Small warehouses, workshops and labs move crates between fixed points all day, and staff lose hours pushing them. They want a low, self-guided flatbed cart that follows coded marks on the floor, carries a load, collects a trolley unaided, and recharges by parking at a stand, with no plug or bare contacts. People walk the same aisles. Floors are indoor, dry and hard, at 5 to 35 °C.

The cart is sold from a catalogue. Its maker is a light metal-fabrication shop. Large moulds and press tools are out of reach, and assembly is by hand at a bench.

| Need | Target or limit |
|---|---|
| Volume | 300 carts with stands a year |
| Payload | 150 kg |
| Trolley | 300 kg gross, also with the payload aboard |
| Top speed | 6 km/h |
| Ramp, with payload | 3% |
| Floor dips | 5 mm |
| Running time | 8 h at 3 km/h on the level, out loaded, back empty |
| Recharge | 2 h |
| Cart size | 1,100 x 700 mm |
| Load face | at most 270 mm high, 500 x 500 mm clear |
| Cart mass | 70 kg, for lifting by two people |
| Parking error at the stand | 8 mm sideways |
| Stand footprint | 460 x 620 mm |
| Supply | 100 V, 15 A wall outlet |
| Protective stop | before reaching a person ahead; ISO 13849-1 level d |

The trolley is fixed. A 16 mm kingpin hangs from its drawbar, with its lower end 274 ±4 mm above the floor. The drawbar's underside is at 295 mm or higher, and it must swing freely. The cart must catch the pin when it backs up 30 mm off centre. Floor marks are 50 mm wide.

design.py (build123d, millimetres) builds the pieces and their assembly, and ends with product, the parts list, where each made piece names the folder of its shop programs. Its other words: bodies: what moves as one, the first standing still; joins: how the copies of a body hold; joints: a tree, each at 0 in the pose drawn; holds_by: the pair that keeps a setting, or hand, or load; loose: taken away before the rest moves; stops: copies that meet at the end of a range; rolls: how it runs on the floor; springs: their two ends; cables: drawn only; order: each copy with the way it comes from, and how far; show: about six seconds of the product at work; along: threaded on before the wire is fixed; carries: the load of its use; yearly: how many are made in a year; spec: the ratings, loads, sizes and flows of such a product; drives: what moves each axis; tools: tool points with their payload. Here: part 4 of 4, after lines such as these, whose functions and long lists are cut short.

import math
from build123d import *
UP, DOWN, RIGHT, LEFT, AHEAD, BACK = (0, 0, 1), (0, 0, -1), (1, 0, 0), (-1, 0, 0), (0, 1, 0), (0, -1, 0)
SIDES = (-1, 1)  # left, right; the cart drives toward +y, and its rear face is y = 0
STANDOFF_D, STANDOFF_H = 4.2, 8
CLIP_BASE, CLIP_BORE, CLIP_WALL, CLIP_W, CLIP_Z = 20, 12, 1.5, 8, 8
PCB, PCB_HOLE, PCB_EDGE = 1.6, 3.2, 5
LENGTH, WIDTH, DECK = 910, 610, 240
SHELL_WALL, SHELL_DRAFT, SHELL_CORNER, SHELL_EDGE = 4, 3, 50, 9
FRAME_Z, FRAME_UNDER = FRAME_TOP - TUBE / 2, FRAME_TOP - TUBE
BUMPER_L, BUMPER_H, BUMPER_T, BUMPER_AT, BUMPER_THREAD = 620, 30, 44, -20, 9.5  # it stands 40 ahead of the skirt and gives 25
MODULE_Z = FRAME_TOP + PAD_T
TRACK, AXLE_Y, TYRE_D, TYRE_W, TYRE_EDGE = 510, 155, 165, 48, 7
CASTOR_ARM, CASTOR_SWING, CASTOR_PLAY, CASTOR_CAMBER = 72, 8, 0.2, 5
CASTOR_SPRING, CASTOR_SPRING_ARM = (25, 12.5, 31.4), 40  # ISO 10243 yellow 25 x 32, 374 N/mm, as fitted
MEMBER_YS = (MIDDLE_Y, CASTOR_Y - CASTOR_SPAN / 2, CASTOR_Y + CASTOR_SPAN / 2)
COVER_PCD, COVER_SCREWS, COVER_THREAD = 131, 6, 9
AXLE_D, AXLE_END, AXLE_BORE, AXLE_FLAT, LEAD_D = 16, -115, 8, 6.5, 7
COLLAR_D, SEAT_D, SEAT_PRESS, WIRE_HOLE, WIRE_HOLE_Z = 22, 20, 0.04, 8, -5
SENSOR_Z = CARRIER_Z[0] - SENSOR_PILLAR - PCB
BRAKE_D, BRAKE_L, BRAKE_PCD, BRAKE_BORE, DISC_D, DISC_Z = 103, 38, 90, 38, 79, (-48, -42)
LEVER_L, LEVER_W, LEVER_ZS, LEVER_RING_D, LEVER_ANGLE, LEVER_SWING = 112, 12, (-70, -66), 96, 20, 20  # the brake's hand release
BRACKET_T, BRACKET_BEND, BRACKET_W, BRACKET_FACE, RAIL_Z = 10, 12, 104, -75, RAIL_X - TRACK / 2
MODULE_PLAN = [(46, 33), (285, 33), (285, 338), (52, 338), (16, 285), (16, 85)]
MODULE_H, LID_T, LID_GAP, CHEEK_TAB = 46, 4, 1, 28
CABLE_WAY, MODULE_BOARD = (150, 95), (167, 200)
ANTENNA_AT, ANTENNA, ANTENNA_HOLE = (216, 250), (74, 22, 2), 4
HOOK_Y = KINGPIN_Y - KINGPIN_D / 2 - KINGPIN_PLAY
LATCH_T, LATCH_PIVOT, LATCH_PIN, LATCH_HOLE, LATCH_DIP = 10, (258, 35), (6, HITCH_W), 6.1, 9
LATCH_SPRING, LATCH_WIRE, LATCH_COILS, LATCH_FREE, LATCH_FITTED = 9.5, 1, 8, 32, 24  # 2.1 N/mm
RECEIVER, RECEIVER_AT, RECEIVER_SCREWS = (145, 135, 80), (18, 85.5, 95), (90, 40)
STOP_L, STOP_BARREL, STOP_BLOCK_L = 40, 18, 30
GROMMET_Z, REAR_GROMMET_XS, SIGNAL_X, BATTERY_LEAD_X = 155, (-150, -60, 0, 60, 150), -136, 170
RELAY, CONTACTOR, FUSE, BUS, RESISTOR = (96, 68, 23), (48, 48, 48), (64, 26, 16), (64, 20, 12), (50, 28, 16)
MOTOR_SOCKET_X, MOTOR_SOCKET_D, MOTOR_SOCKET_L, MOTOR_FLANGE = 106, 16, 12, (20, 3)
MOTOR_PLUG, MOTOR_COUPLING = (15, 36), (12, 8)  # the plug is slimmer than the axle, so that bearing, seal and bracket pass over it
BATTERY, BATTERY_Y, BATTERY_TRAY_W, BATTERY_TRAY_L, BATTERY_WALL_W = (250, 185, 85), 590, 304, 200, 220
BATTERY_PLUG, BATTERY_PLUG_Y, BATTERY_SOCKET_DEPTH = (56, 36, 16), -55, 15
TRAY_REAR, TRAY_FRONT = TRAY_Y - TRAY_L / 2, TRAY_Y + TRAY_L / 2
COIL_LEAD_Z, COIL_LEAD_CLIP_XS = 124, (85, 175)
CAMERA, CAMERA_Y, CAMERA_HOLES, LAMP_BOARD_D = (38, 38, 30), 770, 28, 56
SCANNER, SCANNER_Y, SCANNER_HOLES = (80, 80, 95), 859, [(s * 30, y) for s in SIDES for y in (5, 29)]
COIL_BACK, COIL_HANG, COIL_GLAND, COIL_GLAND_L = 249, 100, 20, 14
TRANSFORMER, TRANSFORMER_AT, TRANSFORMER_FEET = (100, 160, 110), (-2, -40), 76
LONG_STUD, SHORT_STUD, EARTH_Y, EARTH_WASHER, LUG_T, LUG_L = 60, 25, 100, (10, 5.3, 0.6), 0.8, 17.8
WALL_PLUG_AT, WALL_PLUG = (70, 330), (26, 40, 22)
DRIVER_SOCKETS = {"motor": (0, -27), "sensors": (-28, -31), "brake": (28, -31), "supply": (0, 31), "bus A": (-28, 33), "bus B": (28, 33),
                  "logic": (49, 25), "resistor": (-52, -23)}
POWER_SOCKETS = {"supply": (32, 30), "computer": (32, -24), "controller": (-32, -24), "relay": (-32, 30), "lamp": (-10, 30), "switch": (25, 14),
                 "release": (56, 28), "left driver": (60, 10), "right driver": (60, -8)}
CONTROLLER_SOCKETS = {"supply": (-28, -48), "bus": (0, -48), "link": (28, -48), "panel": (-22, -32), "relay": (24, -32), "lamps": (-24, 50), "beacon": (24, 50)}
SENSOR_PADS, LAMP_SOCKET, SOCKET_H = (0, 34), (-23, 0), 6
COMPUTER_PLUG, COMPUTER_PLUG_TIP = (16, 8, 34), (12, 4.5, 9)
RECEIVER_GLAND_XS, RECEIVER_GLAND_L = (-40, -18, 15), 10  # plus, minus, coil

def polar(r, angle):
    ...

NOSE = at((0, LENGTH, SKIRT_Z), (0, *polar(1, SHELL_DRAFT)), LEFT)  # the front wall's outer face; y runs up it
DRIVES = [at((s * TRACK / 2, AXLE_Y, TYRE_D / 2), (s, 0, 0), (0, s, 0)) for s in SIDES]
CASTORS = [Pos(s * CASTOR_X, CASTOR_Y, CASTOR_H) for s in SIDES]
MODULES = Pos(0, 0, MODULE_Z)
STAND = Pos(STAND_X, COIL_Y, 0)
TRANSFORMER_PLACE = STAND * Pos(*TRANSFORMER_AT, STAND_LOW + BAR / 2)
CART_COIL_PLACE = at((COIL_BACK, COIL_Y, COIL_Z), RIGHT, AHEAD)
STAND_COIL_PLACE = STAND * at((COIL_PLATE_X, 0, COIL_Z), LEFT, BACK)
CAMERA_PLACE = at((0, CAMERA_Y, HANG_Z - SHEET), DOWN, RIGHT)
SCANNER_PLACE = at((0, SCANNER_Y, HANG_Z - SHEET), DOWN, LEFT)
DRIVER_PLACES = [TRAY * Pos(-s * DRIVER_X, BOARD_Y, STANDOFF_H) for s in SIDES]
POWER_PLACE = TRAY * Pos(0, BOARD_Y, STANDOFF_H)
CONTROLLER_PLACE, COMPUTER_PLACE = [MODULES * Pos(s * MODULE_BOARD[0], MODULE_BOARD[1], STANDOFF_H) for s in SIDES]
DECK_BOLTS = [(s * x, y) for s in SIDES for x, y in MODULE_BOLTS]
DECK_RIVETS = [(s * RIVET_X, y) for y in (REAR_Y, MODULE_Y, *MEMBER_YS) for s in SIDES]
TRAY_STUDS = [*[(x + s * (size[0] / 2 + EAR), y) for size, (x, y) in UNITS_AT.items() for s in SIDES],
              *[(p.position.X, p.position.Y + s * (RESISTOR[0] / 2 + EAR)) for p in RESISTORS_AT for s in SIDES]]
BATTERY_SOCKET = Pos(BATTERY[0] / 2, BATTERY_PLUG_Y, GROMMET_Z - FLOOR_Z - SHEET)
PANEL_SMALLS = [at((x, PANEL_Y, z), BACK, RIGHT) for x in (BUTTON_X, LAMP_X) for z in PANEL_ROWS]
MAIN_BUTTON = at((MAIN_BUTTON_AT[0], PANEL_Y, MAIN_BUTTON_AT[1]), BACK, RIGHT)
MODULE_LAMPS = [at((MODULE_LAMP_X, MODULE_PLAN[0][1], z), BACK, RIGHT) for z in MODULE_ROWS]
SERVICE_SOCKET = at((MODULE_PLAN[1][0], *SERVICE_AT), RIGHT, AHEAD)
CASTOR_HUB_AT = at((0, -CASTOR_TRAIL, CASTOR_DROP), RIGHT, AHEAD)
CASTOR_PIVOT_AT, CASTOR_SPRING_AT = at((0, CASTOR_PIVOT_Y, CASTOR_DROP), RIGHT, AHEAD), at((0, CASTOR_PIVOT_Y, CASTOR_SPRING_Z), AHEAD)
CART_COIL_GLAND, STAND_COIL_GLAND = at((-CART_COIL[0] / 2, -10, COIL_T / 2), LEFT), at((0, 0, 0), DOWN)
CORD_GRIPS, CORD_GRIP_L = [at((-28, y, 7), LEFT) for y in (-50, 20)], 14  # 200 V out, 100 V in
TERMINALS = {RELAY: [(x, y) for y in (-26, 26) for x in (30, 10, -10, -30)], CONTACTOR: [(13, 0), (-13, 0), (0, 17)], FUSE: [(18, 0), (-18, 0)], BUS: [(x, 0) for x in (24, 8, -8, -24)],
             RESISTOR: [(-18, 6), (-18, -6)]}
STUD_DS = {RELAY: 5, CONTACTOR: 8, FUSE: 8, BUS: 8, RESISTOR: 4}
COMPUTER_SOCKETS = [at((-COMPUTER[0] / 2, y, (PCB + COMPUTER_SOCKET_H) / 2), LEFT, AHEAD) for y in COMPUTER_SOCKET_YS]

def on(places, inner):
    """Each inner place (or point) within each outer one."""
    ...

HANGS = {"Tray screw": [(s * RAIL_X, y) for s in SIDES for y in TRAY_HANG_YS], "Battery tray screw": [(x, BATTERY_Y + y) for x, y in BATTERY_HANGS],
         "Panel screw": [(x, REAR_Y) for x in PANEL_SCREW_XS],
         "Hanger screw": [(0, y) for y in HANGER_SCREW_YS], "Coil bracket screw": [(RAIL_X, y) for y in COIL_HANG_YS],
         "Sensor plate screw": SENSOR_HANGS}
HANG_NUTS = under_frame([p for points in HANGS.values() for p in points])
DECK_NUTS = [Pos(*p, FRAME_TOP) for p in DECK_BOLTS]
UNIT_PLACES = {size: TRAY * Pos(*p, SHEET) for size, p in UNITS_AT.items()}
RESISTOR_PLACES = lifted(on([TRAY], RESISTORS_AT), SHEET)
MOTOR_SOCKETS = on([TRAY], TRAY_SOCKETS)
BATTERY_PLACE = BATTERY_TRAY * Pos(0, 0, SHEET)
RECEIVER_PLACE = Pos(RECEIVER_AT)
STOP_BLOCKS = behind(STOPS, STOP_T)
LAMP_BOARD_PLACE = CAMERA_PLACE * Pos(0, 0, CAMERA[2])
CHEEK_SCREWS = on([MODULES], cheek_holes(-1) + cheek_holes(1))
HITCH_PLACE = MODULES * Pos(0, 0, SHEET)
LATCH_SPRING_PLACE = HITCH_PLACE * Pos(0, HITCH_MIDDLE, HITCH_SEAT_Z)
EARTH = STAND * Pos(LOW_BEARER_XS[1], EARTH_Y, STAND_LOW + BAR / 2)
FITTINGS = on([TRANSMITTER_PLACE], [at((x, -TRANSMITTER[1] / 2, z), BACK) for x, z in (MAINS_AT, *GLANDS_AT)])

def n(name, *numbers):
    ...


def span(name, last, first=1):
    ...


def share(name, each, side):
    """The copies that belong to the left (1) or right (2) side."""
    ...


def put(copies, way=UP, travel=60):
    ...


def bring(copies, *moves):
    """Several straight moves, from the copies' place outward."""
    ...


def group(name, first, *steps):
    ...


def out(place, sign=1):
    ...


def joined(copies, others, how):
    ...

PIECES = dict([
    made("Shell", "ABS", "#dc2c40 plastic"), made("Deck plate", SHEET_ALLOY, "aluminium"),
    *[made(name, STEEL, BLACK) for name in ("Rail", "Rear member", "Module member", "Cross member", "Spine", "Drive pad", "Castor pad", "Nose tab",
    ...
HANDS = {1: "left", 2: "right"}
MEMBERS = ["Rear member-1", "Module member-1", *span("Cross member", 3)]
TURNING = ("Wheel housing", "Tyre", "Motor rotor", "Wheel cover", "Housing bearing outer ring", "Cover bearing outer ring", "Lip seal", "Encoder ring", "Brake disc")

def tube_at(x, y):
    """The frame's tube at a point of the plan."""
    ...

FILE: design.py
def side_joins(k):
    hand = HANDS[k].capitalize()
    pairs = [("Rail", "Castor pad", "weld"), ("Rail", "Nose tab", "weld"), ("Tyre", "Wheel housing", "overmould"),
             ("Motor rotor", "Wheel housing", "glue"), ("Housing bearing outer ring", "Wheel housing", "press"), ("Cover bearing outer ring", "Wheel cover", "press"),
             ("Lead seal", "Axle", "glue"), ("Lip seal", "Wheel cover", "press"),
             ("Encoder ring", "Wheel cover", "glue"), ("Carrier key", "Axle", "press"), ("Stator carrier", "Axle", "press"), ("Motor stator", "Stator carrier", "press"),
             ("Wire sleeve", "Axle", "glue"), ("Stator pin", "Stator carrier", "press"), ("Encoder head", "Sensor board", "solder")]
    floor, lid = f"{hand} module floor-1", f"{hand} module lid-1"
    return [*[[f"{a}-{k}", f"{b}-{k}", how] for a, b, how in pairs], *joined(MEMBERS, f"Rail-{k}", "weld"), *joined(MEMBERS[3:], f"Castor pad-{k}", "weld"),
            *joined(share("Drive pad", 2, k), f"Rail-{k}", "weld"), [f"{hand} module wall-1", floor, "weld"],
            *joined(share("Pillar stud", 4, k) + share("Module standoff", 4, k), floor, "press"), *joined(share("Deck seal", 4, k), floor, "glue"),
            [f"Grommet-{7 + k}", floor, "snap"], *joined(share("Cheek nut", 3, k), f"Channel cheek-{k}", "press"),
            *joined(share("Lid rivet", 2, k), lid, "crimp"), [f"Antenna-{k}", lid, "glue"], [f"Antenna sleeve-{k}", lid, "glue"],
            [f"Heat pad-{k}", "Electronics tray-1", "glue"], *joined(share("Hall sensor", 3, k), f"Motor stator-{k}", "glue")]


# The frame is MIG welded; the module walls are clamped in a nest that gives their outline, and TIG stitch welded from inside.
# Screws of the drive units, trays and hitch get medium threadlocker, the bearings' outer rings retaining compound,
# and the wheel covers' flanges liquid gasket; none of these is listed
JOINS = [
    *side_joins(1), *side_joins(2), *joined(MEMBERS[:2], "Spine-1", "weld"),
    *joined([*span("Nose tab", 2), "Stop bracket-2"], "Bumper beam-1", "weld"), *joined(["Spine-1", MEMBERS[1]], "Hitch pad-1", "weld"), ["Stop bracket-1", MEMBERS[0], "weld"],
    ["Latch pin-1", "Hitch-1", "press"], *joined(span("Computer plug", 4), "Computer-1", "press"), *joined(span("Foam pad", 6), "Battery-1", "glue"),
    *joined(span("Lower rivet nut", len(HANG_NUTS)), [tube_at(*p) for points in HANGS.values() for p in points], "crimp"),
    *joined(span("Upper rivet nut", len(DECK_NUTS)), [tube_at(*p) for p in DECK_BOLTS], "crimp"),
    *joined(span("Deck rivet", len(DECK_RIVETS)), [tube_at(*p) for p in DECK_RIVETS], "crimp"),
    *joined(span("Tray standoff", 12) + span("Tray stud", len(TRAY_STUDS)) + n("Belly nut", 1, 2), "Electronics tray-1", "press"),
    *joined(span("Grommet", 7), "Electronics tray-1", "snap"), *joined(span("Cable clip", 4), MEMBERS[3:] + 2 * ["Electronics tray-1"], "glue"),
    ["Battery plug-1", "Battery-1", "press"], *joined(span("Strap stud", 2) + n("Belly nut", 3, 4), "Battery tray-1", "press"),
    ["Tie nut-1", "Receiver hanger-1", "press"], *joined(span("Hood nut", 4), "Sensor plate-1", "press"),
    *joined(span("Coil nut", 4), "Coil bracket-1", "press"), *joined(span("Coil nut", 8, 5), "Coil plate-1", "press")]


def drive_steps(k):
    """Builds one drive unit from its stator, cover and brake, and bolts it under the frame."""
    hand, outward, inward = HANDS[k], out(DRIVES[k - 1]), out(DRIVES[k - 1], -1)

    def own(*names):
        return [f"{name}-{k}" for name in names]

    return [
        group(f"{hand} sensors", own("Sensor board"), put(own("Encoder head"), outward)),
        group(f"{hand} stator", own("Stator carrier"), put(own("Stator pin")), put(own("Motor stator", "Motor winding"), inward), put(share("Hall sensor", 3, k), inward),
              put(share("Sensor pillar", 2, k), inward), put(f"@{hand} sensors", inward), put(share("Sensor board screw", 2, k), inward)),
        group(f"{hand} axle", own("Axle"), put(own("Carrier key", "Wire sleeve"), UP), put(f"@{hand} stator", outward),
              put(own("Wave washer"), outward), {"put": own("Lead seal"), "in_place": "poured"}),
        group(f"{hand} cover", own("Wheel cover"), put(own("Lip seal"), outward), put(own("Cover bearing outer ring", "Cover bearing inner ring"), outward),
              put(own("Encoder ring"), outward)),
        group(f"{hand} bracket", own("Wheel bracket"), put(own("Brake", "Brake disc", "Brake lever"), outward, 120), put(share("Brake screw", 3, k), inward)),
        group(f"{hand} drive", own("Wheel housing"), {"put": own("Tyre"), "in_place": "poured"}, put(own("Motor rotor"), inward),
              put(own("Housing bearing outer ring", "Housing bearing inner ring"), inward), put(f"@{hand} axle", inward), put(f"@{hand} cover", inward, 120),
              put(share("Cover screw", COVER_SCREWS, k), inward), put(f"@{hand} bracket", inward, 160), put(own("Axle clamp"), inward), put(share("Clamp bolt", 2, k), inward),
              bring(own("Axle cap"), (0, 0, 6), Vector(inward) * 60), put(share("Cap screw", 4, k), UP, 30)),
        put(f"@{hand} drive", DOWN, 100), put(share("Drive bolt", 4, k), DOWN, 200),
        put(own("Castor plate", "Castor fork", "Castor arm", "Castor spring", "Castor wheel"), DOWN, 100),
        put(share("Castor bolt", 4, k), DOWN, 160), put(share("Castor nut", 4, k), UP, 20)]


def module_steps(k):
    hand, name = HANDS[k], HANDS[k].capitalize()
    fittings = ([put(["Yellow lamp-3", "Green lamp-1"], BACK), put(n("Panel nut", 5, 6), AHEAD, 25)] if k == 1
                else [put("Service socket-1", RIGHT), put("Panel nut-7", LEFT, 20)])
    far = out(CHEEK_SCREWS[3 * k - 1])
    return [
        group(f"{hand} cheek", f"Channel cheek-{k}", put(share("Cheek nut", 3, k)[:2], AHEAD, 10), put(f"Cheek nut-{3 * k}", [-v for v in far], 10)),
        group(f"{hand} module", f"{name} module floor-1", put(f"{name} module wall-1"), put(share("Pillar stud", 4, k) + share("Module standoff", 4, k), DOWN),
              put(f"Grommet-{7 + k}"), put(f"@{hand} cheek"), put(share("Cheek screw", 3, k)[:2], BACK), put(f"Cheek screw-{3 * k}", far), *fittings,
              put(share("Lid pillar", 4, k)), put("Controller board-1" if k == 1 else "Computer-1"), put(share("Module board screw", 4, k)),
              put(share("Deck seal", 4, k), DOWN)),
        put(f"@{hand} module"), put(share("Module bolt", 4, k), UP, 80), *([put(span("Computer plug", 4), LEFT, 20)] if k == 2 else []),
        group(f"{hand} lid", f"{name} module lid-1", put(f"Lid strip-{k}"), put(share("Lid rivet", 2, k)), put(f"Antenna sleeve-{k}"), put(f"Antenna-{k}")),
        put(f"@{hand} lid"), put(share("Lid screw", 4, k))]


def stand_frame_steps(k):
    """The near (1) or far (2) frame of the stand; hammer nuts slide in from the bars' ends."""
    first = 6 * (k - 1)
    return group(f"stand frame {k}", f"Stand low rail-{k}", put(n("Hammer nut", first + 5, 16 + k), RIGHT, 80),
                 put(f"Stand long leg-{k}", LEFT), put(f"Stand bolt-{14 + k}", LEFT), put(f"Stand short leg-{k}"),
                 put(n("Hammer nut", first + 6), UP, 180), put(n("Hammer nut", first + 2, first + 4)), put(f"Stand top rail-{k}"),
                 put(n("Hammer nut", first + 1), LEFT), put(n("Hammer nut", first + 3), RIGHT), put(share("Corner bracket", 3, k), BACK),
                 *[bring(n("Corner screw", *[first + i for i in which]), Vector(way) * 40, (0, -60, 0))
                   for which, way in (((1, 3), DOWN), ((5,), UP), ((2,), RIGHT), ((4, 6), LEFT))])


STAND_STEPS = [
    stand_frame_steps(1), stand_frame_steps(2),
    group("coil plate", "Coil plate-1", put(span("Coil nut", 8, 5), RIGHT)),
    group("stand", "@stand frame 1", put(span("Stand bearer", 7), AHEAD), put(span("Stand bolt", 7), BACK), put(span("Outrigger rail", 2), BACK),
          put(n("Stand bolt", 17, 18), AHEAD), put("Outrigger leg-1", BACK), put(n("Stand bolt", 19, 20), BACK), put(n("Hammer nut", 14, 16), AHEAD, 260),
          put([*n("Hammer nut", 13, 15), "Earth nut-1"], AHEAD), put("@stand frame 2", AHEAD), put(span("Stand bolt", 14, 8), AHEAD),
          put("@coil plate", LEFT), put(span("Coil plate washer", 4), LEFT), put(span("Coil plate screw", 4), LEFT),
          put("Transmitting coil-1", LEFT), put(span("Coil screw", 8, 5), LEFT),
          put(["Transmitter-1", "Transmitter cover-1", "Transmitter inlet-1", *span("Transmitter gland", 2)]), put(span("Stand bolt", 24, 21), DOWN, 40),
          put(["Transformer-1", "Transformer terminals-1"], AHEAD, 300), put(span("Stand bolt", 28, 25), DOWN, 40),
          put("Earth lug-1"), put("Earth washer-1"), put("Earth screw-1")),
    *[group(f"foot {k}", foot, put(f"Foot nut-{k}")) for k, foot in enumerate(span("Long foot", 2) + span("Short foot", 3), 1)],
    group("station", "@stand", *[put(f"@foot {k}", DOWN) for k in range(1, 6)]), put("@station", RIGHT, 200), put("Wall plug-1")]

ORDER = [
    {"put": ["Rail-1"]}, put(MEMBERS, RIGHT), put("Rail-2", RIGHT), put("Spine-1"), put(span("Drive pad", 4) + span("Castor pad", 2), DOWN),
    put(span("Nose tab", 2), AHEAD), put("Bumper beam-1", AHEAD), put("Hitch pad-1"), put("Stop bracket-1", BACK), put("Stop bracket-2", out(NOSE, -1), 15),
    put(span("Lower rivet nut", len(HANG_NUTS)), DOWN), put(span("Upper rivet nut", len(DECK_NUTS))),
    put("Bumper-1", out(NOSE)), put(span("Bumper screw", 2), out(NOSE, -1), 20),
    group("hanger", "Receiver hanger-1", put("Tie nut-1", AHEAD, 10)), put("@hanger", DOWN), put(span("Hanger screw", 2), DOWN, 160),
    group("panel", "Rear panel-1", put(["Main button-1", "Reset button-1", "Brake release button-1", *span("Yellow lamp", 2)], BACK),
          put(["Main button nut-1", *span("Panel nut", 4)], AHEAD)),
    put("@panel", BACK, 100), put(span("Panel screw", 3), DOWN, 160), put("Tie screw-1", BACK),
    put("Receiver-1", DOWN, 100), put(span("Receiver screw", 4), LEFT, 20), put(span("Receiver screw", 8, 5), RIGHT, 20),
    put("Stop button-1", BACK, 100), put("Stop contacts-1", AHEAD, 20),
    *drive_steps(1), *drive_steps(2),
    group("coil bracket", "Coil bracket-1", put(span("Coil nut", 4), LEFT)), put("@coil bracket", DOWN), put(span("Coil bracket screw", 2), DOWN, 120),
    put("Receiving coil-1", RIGHT), put(span("Coil screw", 4), RIGHT),
    group("electronics", "Electronics tray-1", put(span("Tray standoff", 12) + span("Tray stud", len(TRAY_STUDS))), put(n("Belly nut", 1, 2)),
          put(span("Grommet", 5) + n("Cable clip", 3, 4), BACK), put(n("Grommet", 6, 7), AHEAD), put(span("Heat pad", 2), DOWN, 100),
          put([*span("Driver board", 2), "Power board-1"], DOWN, 100), put(span("Tray board screw", 12), DOWN, 100),
          put(["Safety relay-1", "Contactor-1", "Main fuse-1", "Minus bus bar-1", *span("Braking resistor", 2)], DOWN, 100), put(span("Unit nut", len(TRAY_STUDS)), DOWN, 100),
          put(span("Motor socket", 2), BACK), put(span("Socket nut", 2), AHEAD, 20)),
    put("@electronics", DOWN, 120), put(span("Tray screw", 4), DOWN, 120), put(span("Cable clip", 2), DOWN), put(span("Motor plug", 2), BACK, 20),
    group("sensors", "Sensor plate-1", put(span("Hood nut", 4)), put(["Floor camera-1", "Laser scanner-1"], DOWN), put(span("Sensor screw", 4) + span("Scanner screw", 4)),
          put("Camera hood-1", DOWN), put(span("Hood screw", 4), DOWN, 120), put("Lamp board-1", DOWN, 120), put(span("Lamp board screw", 4), DOWN, 120)),
    bring(["@sensors"], (0, 0, -8), (0, -15, 0), (0, 0, -150)), put(span("Sensor plate screw", 3), DOWN),
    group("pack", "Battery-1", put(n("Foam pad", 1, 2), BACK), put(n("Foam pad", 3, 4), AHEAD), put(n("Foam pad", 5, 6))),
    group("battery", "Battery tray-1", put(span("Strap stud", 2), DOWN), put(n("Belly nut", 3, 4)), put("@pack", UP, 100),
          put("Battery strap-1", UP, 100), put(span("Strap nut", 2), UP, 100), put("Battery plug-1", RIGHT)),
    put("@battery", DOWN, 120), put(span("Battery tray screw", 4), DOWN, 120), put("Belly cover-1", DOWN, 100), put(span("Belly screw", 4), DOWN),
    put("Deck plate-1"), put(span("Deck rivet", len(DECK_RIVETS))), put("Shell-1", UP, 160), put(span("Nose washer", 2), out(NOSE)), put(span("Nose screw", 2), out(NOSE)),
    put("Stop contacts-2", RIGHT), put("Stop button-2", out(NOSE)), put(span("Deck sleeve", len(DECK_NUTS))),
    put("Channel floor-1"), put("Hitch-1"), put(span("Hitch bolt", 2), UP, 80), put("Latch spring-1"), put("Hitch latch-1"), put("Latch pin-1", RIGHT),
    *module_steps(1), *module_steps(2), *STAND_STEPS]

STATION = [*span("Stand top rail", 2), *span("Stand low rail", 2), *span("Stand bearer", 7), *span("Stand long leg", 2), *span("Stand short leg", 2),
           *span("Outrigger rail", 2), "Outrigger leg-1", *span("Stand bolt", 28), *span("Corner bracket", 6), *span("Corner screw", 12), *span("Hammer nut", 18),
           "Earth nut-1", "Earth washer-1", "Earth lug-1", "Earth screw-1", *span("Coil plate washer", 4),
           *span("Long foot", 2), *span("Short foot", 3), *span("Foot nut", 5), "Coil plate-1", *span("Coil plate screw", 4), *span("Coil screw", 8, 5),
           *span("Coil nut", 8, 5), "Transmitting coil-1", "Transmitter-1", "Transmitter cover-1", "Transmitter inlet-1", *span("Transmitter gland", 2),
           "Transformer-1", "Transformer terminals-1", "Wall plug-1"]


# The harness

def cable(d, finish, *corners, body="chassis", slack=0):
    """Runs straight from corner to corner and bends at 3.5 diameters; a slack one hangs in wider bows."""
    points = [Vector(p) for p in corners]
    legs = [b - a for a, b in zip(points, points[1:])]
    needs = [0, *[max(3.5 * d, slack) * math.tan(math.radians(a.get_angle(b)) / 2) for a, b in zip(legs, legs[1:])], 0]
    fits = [min(1, 0.98 * leg.length / (a + b + 0.001)) for leg, a, b in zip(legs, needs, needs[1:])]
    through = [(points[0], legs[0])]
    for k, (come, go) in enumerate(zip(legs, legs[1:]), 1):
        reach = needs[k] * min(fits[k - 1], fits[k])
        through += [(points[k] - come.normalized() * reach, come), (points[k] + go.normalized() * reach, go)]
    through.append((points[-1], legs[-1]))
    return {"d": d, "finish": finish, "through": [[body, tuple(p), tuple(way.normalized())] for p, way in through]}


def point(place, *local):
    return (place * Pos(*local)).position


def board_socket(board_place, sockets, name, pin=0):
    return point(board_place, sockets[name][0] + pin, sockets[name][1], PCB + SOCKET_H)


def terminal(size, k):
    return point(UNIT_PLACES[size], *TERMINALS[size][k], size[2] + STUD_DS[size])


def resistor_lug(k, pole):
    return point(RESISTOR_PLACES[k], *TERMINALS[RESISTOR][pole], RESISTOR[2] + STUD_DS[RESISTOR])


def leave(end, z):
    """Straight out of a socket or terminal, to a height."""
    return [end, Vector(end.X, end.Y, z)]


def enter(end, z):
    return leave(end, z)[::-1]


def link(d, finish, a, b, z, *by):
    return cable(d, finish, *leave(a, z), *[(*p, z) for p in by], *enter(b, z))


def lane(k, count):
    """The place of one of several cables in a grommet."""
    return polar(4.5 if count == 5 else 3.9, 45 + 360 * k / count) if count > 1 else (0, 0)


def through_wall(x, ys, k=0, count=1):
    u, v = lane(k, count)
    return [Vector(x + u, y, GROMMET_Z + v) for y in ys]


def into_module(side, k, count, low, high, end):
    """Up through the deck and the module's grommet, and down onto a socket."""
    u, v = lane(k, count)
    return [*[Vector(side * CABLE_WAY[0] + u, CABLE_WAY[1] + v, z) for z in (low, MODULE_Z + high)], *enter(end, MODULE_Z + high)]


def driver_socket(k, name, pin=0):
    return board_socket(DRIVER_PLACES[k], DRIVER_SOCKETS, name, pin)


def power(name, pin=0):
    return board_socket(POWER_PLACE, POWER_SOCKETS, name, pin)


def controller(name):
    return board_socket(CONTROLLER_PLACE, CONTROLLER_SOCKETS, name)


def into_computer(k, low):
    """Up through the right module's grommet, round in a bow, and level into a plug."""
    u, v = lane((2, 3, 1, 0)[k], 4)
    x, y, high = CABLE_WAY[0] + u, CABLE_WAY[1] + v, MODULE_Z + 20 + 5 * k
    plug = point(COMPUTER_PLACE * COMPUTER_SOCKETS[k], 0, 0, COMPUTER_PLUG[2])
    return [(x, y, low), (x, y, high), (plug.X - 20 - 8 * k, 104 + 4 * k, high), plug - Vector(20 + 8 * k, 0, 0), plug]


RED, DARK, GREY, PALE = "red rubber", "black rubber", "#a9a8a6 rubber", "#d8d2d2 rubber"
REAR_WAY, FRONT_WAY = (TRAY_REAR - 20, TRAY_REAR + 16), (TRAY_FRONT + 25, TRAY_FRONT - 16)
XT60, XT30 = 3.6, 2.5  # from a plug's middle to its plus pin
MEGA_FIT = 5.7  # from pin to pin
POLES = [Vector(s * XT60, 0, 0) for s in SIDES]  # two leads side by side


def drive_cables(k):
    s, hub, x = SIDES[k], DRIVES[k], REAR_GROMMET_XS[-k]
    fork, axle_z = point(hub, 0, 0, WIRE_HOLE_Z - 10), TYRE_D / 2
    plug, back = [point(MOTOR_SOCKETS[k], 0, 0, z) for z in (MOTOR_FLANGE[1] + MOTOR_PLUG[1], -MOTOR_SOCKET_L)]
    loop = [(-128, 98, 50), (-74, 96, 62), (-84, 128, 128), (plug.X, 185, plug.Z)] if s < 0 else [(plug.X, AXLE_Y + 10, plug.Z)]
    coil_edge, colours = point(hub, s * BRAKE_D / 2, 0, BRACKET_FACE + 15), ("brown rubber", DARK, GREY)
    phases = [cable(2, finish, *[point(hub, *p) for p in ((u, -2, WIRE_HOLE_Z - 10), (u, -2, WIRE_HOLE_Z + 1), (u, 15, WIRE_HOLE_Z + 1),
                                                          (*polar(29, a), -8.5), (*polar(36, a), -15), (*polar(40, a), -15))])
              for u, a, finish in zip((2, 0, -2), (78, 102, 116), colours)]
    lead = cable(LEAD_D, GREY, fork, (plug.X, AXLE_Y, axle_z), *loop, plug)
    sensors = cable(2, DARK, *[point(hub, *p) for p in ((*SENSOR_PADS, SENSOR_Z + PCB), (*SENSOR_PADS, -9), (0, 15, WIRE_HOLE_Z - 1), (0, 0, WIRE_HOLE_Z - 1))], fork)
    sensors["through"] += lead["through"][1:]  # inside the lead's sheath
    ends = [*[driver_socket(k, "motor", pin * MEGA_FIT) for pin in (-1, 0, 1)], driver_socket(k, "sensors")]
    tails = [cable(2, finish, back + Vector(0, 0, v), (back.X, end.Y, back.Z + v), *enter(end, back.Z + v)) for finish, end, v in zip((*colours, DARK), ends, (-3 * s, 0, 3 * s, -6 * s))]
    return [lead, *phases, sensors, *tails,
            cable(3.5, DARK, coil_edge, (coil_edge.X, 224, axle_z), (x + s * 18, 224, GROMMET_Z - 15), (x + s * 5.5, 240, GROMMET_Z + 3),
                  (x + s * 5.5, TRAY_REAR + 12, GROMMET_Z + 3), *enter(driver_socket(k, "brake"), GROMMET_Z + 3)),
            link(3.5, DARK, power(f"{HANDS[k + 1]} driver"), driver_socket(k, "logic"), 144),
            *[link(2.5, DARK, driver_socket(k, "resistor", 4 * pole - 2), resistor_lug(k, pole), 140 - 3 * pole) for pole in (0, 1)],
            link(4, RED, terminal(CONTACTOR, 0), driver_socket(k, "supply", XT60), 124 - 7 * k),
            link(4, DARK, terminal(BUS, 1 + k), driver_socket(k, "supply", -XT60), 134 + 26 * k)]


def battery_cables():
    plug = point(BATTERY_PLACE * BATTERY_SOCKET, 0, -BATTERY_PLUG[1] / 2, 0)
    glands = [point(RECEIVER_PLACE, x, RECEIVER[1] / 2 + RECEIVER_GLAND_L, 0) for x in RECEIVER_GLAND_XS]
    coil, clips = point(CART_COIL_PLACE * CART_COIL_GLAND, 0, 0, COIL_GLAND_L), (TRAY_REAR - CLIP_Z, COIL_LEAD_Z)
    leads = [cable(5, finish, *[Vector(BATTERY_LEAD_X, y, GROMMET_Z) - pole for y in (plug.Y, end.Y)], *enter(end, GROMMET_Z))
             for finish, pole, end in ((RED, POLES[1], terminal(FUSE, 1)), (DARK, POLES[0], terminal(BUS, 3)))]
    charge = [cable(5, finish, gland, gland + Vector(0, 30, 0), *[Vector(0, y, GROMMET_Z) + pole for y in (225, 290)], (*by, z), *enter(end, z))
              for finish, gland, pole, by, end, z in ((RED, glands[0], POLES[0], (52, 328), terminal(FUSE, 0), 143), (DARK, glands[1], POLES[1], (70, 310), terminal(BUS, 0), 150))]
    return [*leads, *charge, link(5, RED, terminal(FUSE, 0), terminal(CONTACTOR, 1), 124),
            link(4, RED, terminal(CONTACTOR, 1), power("supply", XT30), 129), link(4, DARK, terminal(BUS, 0), power("supply", -XT30), 165),
            cable(8, GREY, coil, (coil.X, 400, coil.Z), (244, 330, COIL_LEAD_Z), (244, *clips), (glands[2].X, *clips), (glands[2].X, 195, glands[2].Z), glands[2])]


def control_cables():
    x, under = REAR_GROMMET_XS[1], [170, 176, 182, 188, 195]
    ends = [([*leave(power("controller"), 170), (-10, 300, 170), (-50, 300, 164)], "supply"), (leave(driver_socket(0, "bus B"), 164), "bus"), (leave(terminal(RELAY, 1), 152), "relay")]
    to_left = [cable(3.5, DARK, *start, *through_wall(x, (TRAY_REAR + 26, REAR_WAY[0]), k, 5), (-CABLE_WAY[0] + 14 - 14 * k, 170 + 6 * k, under[k]),
                     *into_module(-1, (4, 0, 2)[k], 5, under[k], 28 + 4 * k, controller(name))) for k, (start, name) in enumerate(ends)]
    stop, main = point(STOP_BLOCKS[0], 0, 0, STOP_BLOCK_L), point(MAIN_BUTTON, 0, 0, -32)
    knot, poles = main + Vector(0, 22, 0), main - Vector(0, 0, 6)
    buttons = [*[point(p, 0, 0, -20) for p in PANEL_SMALLS[:2]], main + Vector(7, 0, -3)]  # reset, brake release, the pack's cut-off
    pilot = Vector(BATTERY_LEAD_X, BATTERY_Y + BATTERY_PLUG_Y - BATTERY_PLUG[1] / 2, GROMMET_Z - 5)
    onward = [[(-146, 300, 130), *enter(terminal(RELAY, 0), 130)], [(-136, 296, 126), *enter(power("release"), 126)],
              [(-154, 305, 113), (pilot.X - 20, 350, 113), (pilot.X, 415, pilot.Z), pilot]]
    lamps = [point(MODULES * p, 0, 0, -20) for p in MODULE_LAMPS]
    antennas = [point(MODULES, s * ANTENNA_AT[0], ANTENNA_AT[1], MODULE_H) for s in SIDES]
    service, computer_top = point(MODULES * SERVICE_SOCKET, 0, 0, -16), MODULE_Z + STANDOFF_H + PCB
    return [
        *to_left, link(3, DARK, driver_socket(0, "bus A"), driver_socket(1, "bus B"), 174, (-95, 352), (95, 352)), link(3.5, DARK, power("relay"), terminal(RELAY, 3), 159),
        link(3.5, DARK, terminal(RELAY, 7), terminal(CONTACTOR, 2), 131),
        cable(3.5, "yellow rubber", stop, stop + Vector(0, 22, 0), (135, 178, 172), (x, 186, 164), *through_wall(x, (REAR_WAY[0], TRAY_REAR + 30), 3, 5), *enter(terminal(RELAY, 2), 146)),
        cable(3.5, RED, poles, poles + Vector(0, 40, 0), (x - 5, 190, 150), *through_wall(x, (REAR_WAY[0], TRAY_REAR + 30), 4, 5), *enter(power("switch"), GROMMET_Z)),
        cable(3.5, DARK, main, knot + Vector(0, 14, 0), *into_module(-1, 3, 5, 190, 38, controller("panel"))),
        *[cable(1.5, DARK, point(p, 0, 0, -20), point(p, 0, 0, -36), knot + Vector(0, -8, 0), knot) for p in PANEL_SMALLS[2:]],
        *[cable(2.5, DARK, start, (start.X, 110, start.Z), *[(REAR_GROMMET_XS[0] + u, y, GROMMET_Z + v) for y in (190, TRAY_REAR + 10)], *rest)
          for start, (u, v), rest in zip(buttons, ((0, -5), (4, -2), (-4, -4)), onward)],
        cable(3.5, DARK, *into_module(-1, 1, 5, under[4], 32, controller("link"))[::-1], (-CABLE_WAY[0] + 30, 165, under[4]), (CABLE_WAY[0] - 30, 165, under[4]),
              *into_computer(0, under[4])),
        cable(3.5, DARK, *leave(power("computer"), 163), *through_wall(REAR_GROMMET_XS[3], (TRAY_REAR + 14, REAR_WAY[0]), 1, 3), (CABLE_WAY[0] - 6, 190, under[3]),
              *into_computer(1, under[3])),
        *[cable(2, DARK, lamp, (lamp.X, 225, lamp.Z), (lamp.X, 238, MODULE_Z + 30 + 3 * k), *enter(controller("lamps") + POLES[k] / 2, MODULE_Z + 30 + 3 * k)) for k, lamp in enumerate(lamps)],
        *[link(1.5, DARK, a, b, a.Z - 10, (a.X, 320), (b.X, 320))  # these loops let the lids be lifted and laid aside
          for a, b in zip(antennas, (controller("beacon"), Vector(MODULE_BOARD[0] - 44, 240, computer_top)))],
        cable(2, DARK, service, *enter(Vector(MODULE_BOARD[0] + 40, service.Y - 8, computer_top), service.Z))]


def sensor_cables():
    def to_tray(k):
        """Six leads run through the clip and the tray's front grommet."""
        u, v = lane(k, 6)
        return [*[Vector(SIGNAL_X + u, MEMBER_YS[1] + s * 16, FRAME_UNDER - CLIP_Z + v) for s in (1, -1)], *through_wall(SIGNAL_X, (FRONT_WAY[0], TRAY_FRONT - 8), k, 6)]

    def to_relay(k, contact, z):
        return [*to_tray(k), *enter(terminal(RELAY, contact), z)]

    def to_computer(k):
        return [*to_tray(3 + k), (-118, 396 - 6 * k, 140), (-40, 330 - 8 * k, 138), (28 - 6 * k, 296 - 6 * k, 138),
                *through_wall(REAR_GROMMET_XS[3], (TRAY_REAR + 16, REAR_WAY[0]), 2 * k, 3),
                (CABLE_WAY[0] + 6 * k, 190, 180 - 8 * k), *into_computer(2 + k, 180 - 8 * k)]

    camera, lamp = point(CAMERA_PLACE, -CAMERA[0] / 2, 0, 20), point(LAMP_BOARD_PLACE, *LAMP_SOCKET, PCB + 2)
    data, outputs = [point(SCANNER_PLACE, SCANNER[0] / 2, -25, z) for z in (34, 22)]
    bumper, stop, clip_z = point(NOSE, -SIGNAL_X, BUMPER_AT + 12.5, -SHELL_WALL), point(STOP_BLOCKS[1], 0, 0, STOP_BLOCK_L - 6) + Vector(11, 0, 0), FRAME_UNDER - CLIP_Z
    return [cable(3.5, DARK, camera, (SIGNAL_X + 14, camera.Y, camera.Z), *to_computer(0)),
            cable(3.5, DARK, data, (SIGNAL_X, data.Y, data.Z), (SIGNAL_X, 770, data.Z), *to_computer(1)),
            cable(3.5, "yellow rubber", outputs, (SIGNAL_X + 4, outputs.Y, outputs.Z), (SIGNAL_X + 4, 790, clip_z - 3), *to_relay(5, 6, GROMMET_Z - 3)),
            cable(3.5, DARK, bumper, (bumper.X, bumper.Y - 24, bumper.Z), (SIGNAL_X + 3, bumper.Y - 24, clip_z + 3), *to_relay(0, 5, GROMMET_Z + 3)),
            cable(3.5, "yellow rubber", stop, (SIGNAL_X - 6, stop.Y, stop.Z), (SIGNAL_X - 4, 790, clip_z + 2), *to_relay(1, 4, GROMMET_Z + 4)),
            cable(2, DARK, lamp, (-33, lamp.Y, lamp.Z), (-37, lamp.Y, camera.Z - 5), (SIGNAL_X + 26, lamp.Y, camera.Z - 5), (SIGNAL_X - 5, 752, camera.Z), *to_tray(2),
                  (SIGNAL_X - 4, 400, 150), *enter(power("lamp"), 150))]


def station_cables():
    inlet, control, output = [point(p, 0, 0, z) for p, z in zip(FITTINGS, (52, 24, 24))]
    coil, plug = point(STAND_COIL_PLACE * STAND_COIL_GLAND, 0, 0, COIL_GLAND_L), point(STAND, *WALL_PLUG_AT, WALL_PLUG[2] / 2)
    top = TRANSFORMER_PLACE * Pos(0, 0, TRANSFORMER[2])
    taps, earth, lug = [point(top * p, 0, 0, CORD_GRIP_L) for p in CORD_GRIPS], point(top, 9, 30, 3), point(EARTH, 0, -LUG_L, 2.5)
    runs = [(10, GREY, inlet, inlet - Vector(0, 40, 0), (520, 215, 240), (548, 205, 120), (650, 150, 20), (650, 250, 15), (555, 270, 88), (440, 350, 122), (410, 470, taps[0].Z), taps[0]),
            (8, PALE, taps[1], (440, 540, taps[1].Z), (445, 440, 150), (440, 335, 178), (285, 255, 256), (336, 450, 272),
             (336, 740, 272), (400, 790, 120), (600, 780, 6), (plug.X, plug.Y - 45, plug.Z), plug),
            (6, DARK, control, control - Vector(0, 26, 0), (653, 385, 243), (650, 392, 130), (640, 520, 96), (690, 560, 105),
             (675, 560, 185), (640, 620, 172), (620, 645, 120), (440, 645, 140), (420, coil.Y, coil.Z + 5), coil + Vector(0, 0, 5)),
            (8, GREY, output, output - Vector(0, 32, 0), (657, 378, 217), (634, 385, 139), (575, 385, 75), (605, 325, 45),
             (700, 390, 118), (690, 500, 110), (620, 625, 96), (440, 625, 110), (425, coil.Y, coil.Z - 3), coil - Vector(0, 0, 3))]
    return [*[cable(*run, body="station", slack=70) for run in runs],
            cable(3, "green rubber", earth, (earth.X, earth.Y + 60, earth.Z), (lug.X, earth.Y + 60, lug.Z), lug, body="station")]

# Rails and what hangs on them
#   Mains 100 V 12 A: wall plug, transformer (15 A breaker; 200 V 5 A out), transmitter, transmitting coil (85 kHz; the black cable carries its control).
#     Both cases are earthed through their cords, the stand by the green wire on its own screw.
#   Charge 29.4 V 20 A: receiving coil, receiver (with its own fuse; it starts only when it sees the pack), 6 mm2 leads to the main fuse and the minus bus bar.
#   Battery 21 to 29.4 V, 40 A fuse, 6 mm2: it feeds the contactor and, in 4 mm2, the power board. The main button's second pole works the pack's cut-off
#     through the plug's pilot contacts, so that no stud is live when the cart is off.
#   Drive, at the battery's voltage: from the contactor to each driver board in 4 mm2. At 0.64 N m/A a motor takes 11 A rated and 24 A at the peak.
#     Each driver keeps its capacitors charged from the logic rail through 470 ohms, and above 31.6 V a comparator switches in its braking resistor, 150 W.
#   Logic, at the battery's voltage, 5 A fuse, then the main button: both converters, the drivers' processors (0.5 A) and the brakes' feed (3 A).
#   12 V 3 A, regulated: computer (with USB camera) and floor lamp.
#   24 V 0.84 A, regulated: safety relay with contactor coil and scanner (0.55 A), and controller with panel and module lamps (0.12 A).
#   Safe: the brakes' feed after the relay's second safety contact. It alone supplies the brake coils and the gate drivers, and the motors cannot feed it.
# Each motor: three phases and the sensor board's eight wires (three Hall sensors, encoder) run in the grey lead through the axle to a socket on the tray.
# Each brake: a fused 1 A output of its driver, where a peak-and-hold controller, DRV110, gives it the full voltage for 0.4 s and then chops it
#   to the holding current, about 5 W, without the processor's help. The contact of its hand release cuts that driver's gate supply.
# The panel's release button, while held, feeds both coils past relay and processors; with a flat pack the two levers in the rear notch free the wheels.
# The drivers hang on the controller's CAN bus, which ends in 120 ohms on the controller and in a 120 ohm plug in the right driver's spare socket.
#   Each socket of the bus has a TVS array, NUP2105L, from both lines to ground.
# Both stop buttons, the bumper and the scanner's two safety outputs are on the safety relay. It drops the contactor and the safe rail, and tells the controller.
#   It closes again only with the contactor's mirror contact shut and, after a stop button or the bumper, only by the panel's reset button.
# The plugs in the made boards' sockets and the ring terminals on the studs are not drawn
CABLES = [*drive_cables(0), *drive_cables(1), *battery_cables(), *control_cables(), *sensor_cables(), *station_cables()]

TRIP = 1000


def drive_to(y, swivel, seconds):
    return {"move": {"roll": y, "leave station": y, "left swivel": swivel, "right swivel": -swivel}, "seconds": seconds}


product = {
    "name": "Self-guided flatbed cart with wireless charging stand",
    "yearly": 300,
    "pieces": PIECES,
    "bodies": {"chassis": ["Rail-1"], "station": STATION, "latch": ["Hitch latch-1"],
               **{f"{hand} wheel": [f"{name}-{k}" for name in TURNING] + share("Cover screw", COVER_SCREWS, k) for k, hand in HANDS.items()},
               **{f"{hand} fork": [f"Castor fork-{k}", f"Castor spring-{k}"] for k, hand in HANDS.items()},
               **{f"{hand} arm": [f"Castor arm-{k}"] for k, hand in HANDS.items()},
               **{f"{hand} lever": [f"Brake lever-{k}"] for k, hand in HANDS.items()},
               **{f"{hand} castor": [f"Castor wheel-{k}"] for k, hand in HANDS.items()}},
    "joins": JOINS,
    "joints": [joint for (k, hand), drive, castor in zip(HANDS.items(), DRIVES, CASTORS) for joint in (
        {"name": f"{hand} drive", "type": "hinge", "on": "chassis", "moves": f"{hand} wheel", "at": drive.position, "axis": LEFT},
        {"name": f"{hand} swivel", "type": "hinge", "on": "chassis", "moves": f"{hand} fork", "at": castor.position, "axis": UP},
        {"name": f"{hand} springing", "type": "hinge", "on": f"{hand} fork", "moves": f"{hand} arm", "at": (castor * CASTOR_PIVOT_AT).position, "axis": LEFT, "range": [0, CASTOR_SWING]},
        {"name": f"{hand} castor", "type": "hinge", "on": f"{hand} arm", "moves": f"{hand} castor", "at": (castor * CASTOR_HUB_AT).position, "axis": LEFT},
        {"name": f"{hand} release", "type": "hinge", "on": "chassis", "moves": f"{hand} lever", "at": point(drive, 0, 0, LEVER_ZS[0]), "axis": out(drive),
         "range": [0, LEVER_SWING], "holds_by": [f"Brake-{k}", f"Brake lever-{k}"]})]
    + [{"name": "latch", "type": "hinge", "on": "chassis", "moves": "latch", "at": point(HITCH_PLACE, 0, *LATCH_PIVOT), "axis": RIGHT, "range": [0, LATCH_DIP]}]
    + [{"name": "leave station", "type": "slide", "on": "chassis", "moves": "station", "at": STAND.position, "axis": BACK, "range": [0, TRIP], "loose": True}],
    "stops": [{"joint": "latch", "at": angle, "between": ["Hitch latch-1", other]} for angle, other in ((0, "Hitch-1"), (LATCH_DIP, "Channel floor-1"))]
    + [{"joint": f"{hand} {joint}", "at": angle, "between": [f"{name}-{k}" for name in pair]} for k, hand in HANDS.items()
       for joint, end, *pair in (("springing", CASTOR_SWING, "Castor arm", "Castor fork"), ("release", LEVER_SWING, "Brake lever", "Brake")) for angle in (0, end)],
    "springs": [{"copy": "Latch spring-1", "from": ["chassis", LATCH_SPRING_PLACE.position], "to": ["latch", point(LATCH_SPRING_PLACE, 0, 0, LATCH_FITTED)]}]
    + [{"copy": f"Castor spring-{k}", "from": [f"{hand} fork", point(seat, 0, 0, CASTOR_SPRING[2])], "to": [f"{hand} arm", seat.position]}
       for (k, hand), seat in zip(HANDS.items(), on(CASTORS, [CASTOR_SPRING_AT]))],
    # Direct drive: 193 rpm on 165 mm tyres is 6 km/h.
    "drives": [{"joint": f"{hand} drive", "by": [f"Motor stator-{k}", f"Motor rotor-{k}"], "rated": 7, "peak": 15, "speed": 1158, "brake": True} for k, hand in HANDS.items()],
    "tools": [{"on": "Shell-1", "at": [0, (MODULE_PLAN[2][1] + LENGTH) / 2, DECK], "payload_kg": 150}],
    "rolls": {"along": AHEAD, "wheels": [wheel for k, hand in HANDS.items() for wheel in ([f"{hand} drive", f"Tyre-{k}"], [f"{hand} castor", f"Castor wheel-{k}"])]},
    "carries": [{"on": ["Shell-1"], "newtons": 1500}],
    "cables": CABLES,
    "order": ORDER,
    "show": [{"light": True, "seconds": 0.8}, drive_to(TRIP, 0, 2.2), drive_to(TRIP - 200, 180, 2),
             {"move": {"latch": LATCH_DIP}, "seconds": 0.6}, {"move": {"latch": 0}, "seconds": 0.4}],
    # The eight hours are driven at 3 km/h on a level floor, out with the full payload and back empty, with no top-up at the stand.
    "spec": {"grams": 82100, "volts": 24, "watts": 500, "run_hours": 8,
             # A trolley's snatch: a tenth over the 364 N that both motors pull at their peak.
             "loads": [{"on": "Hitch latch-1", "newtons": 400, "way": BACK, "at": point(HITCH_PLACE, 0, HOOK_Y, LATCH_PIVOT[1])}]},
}
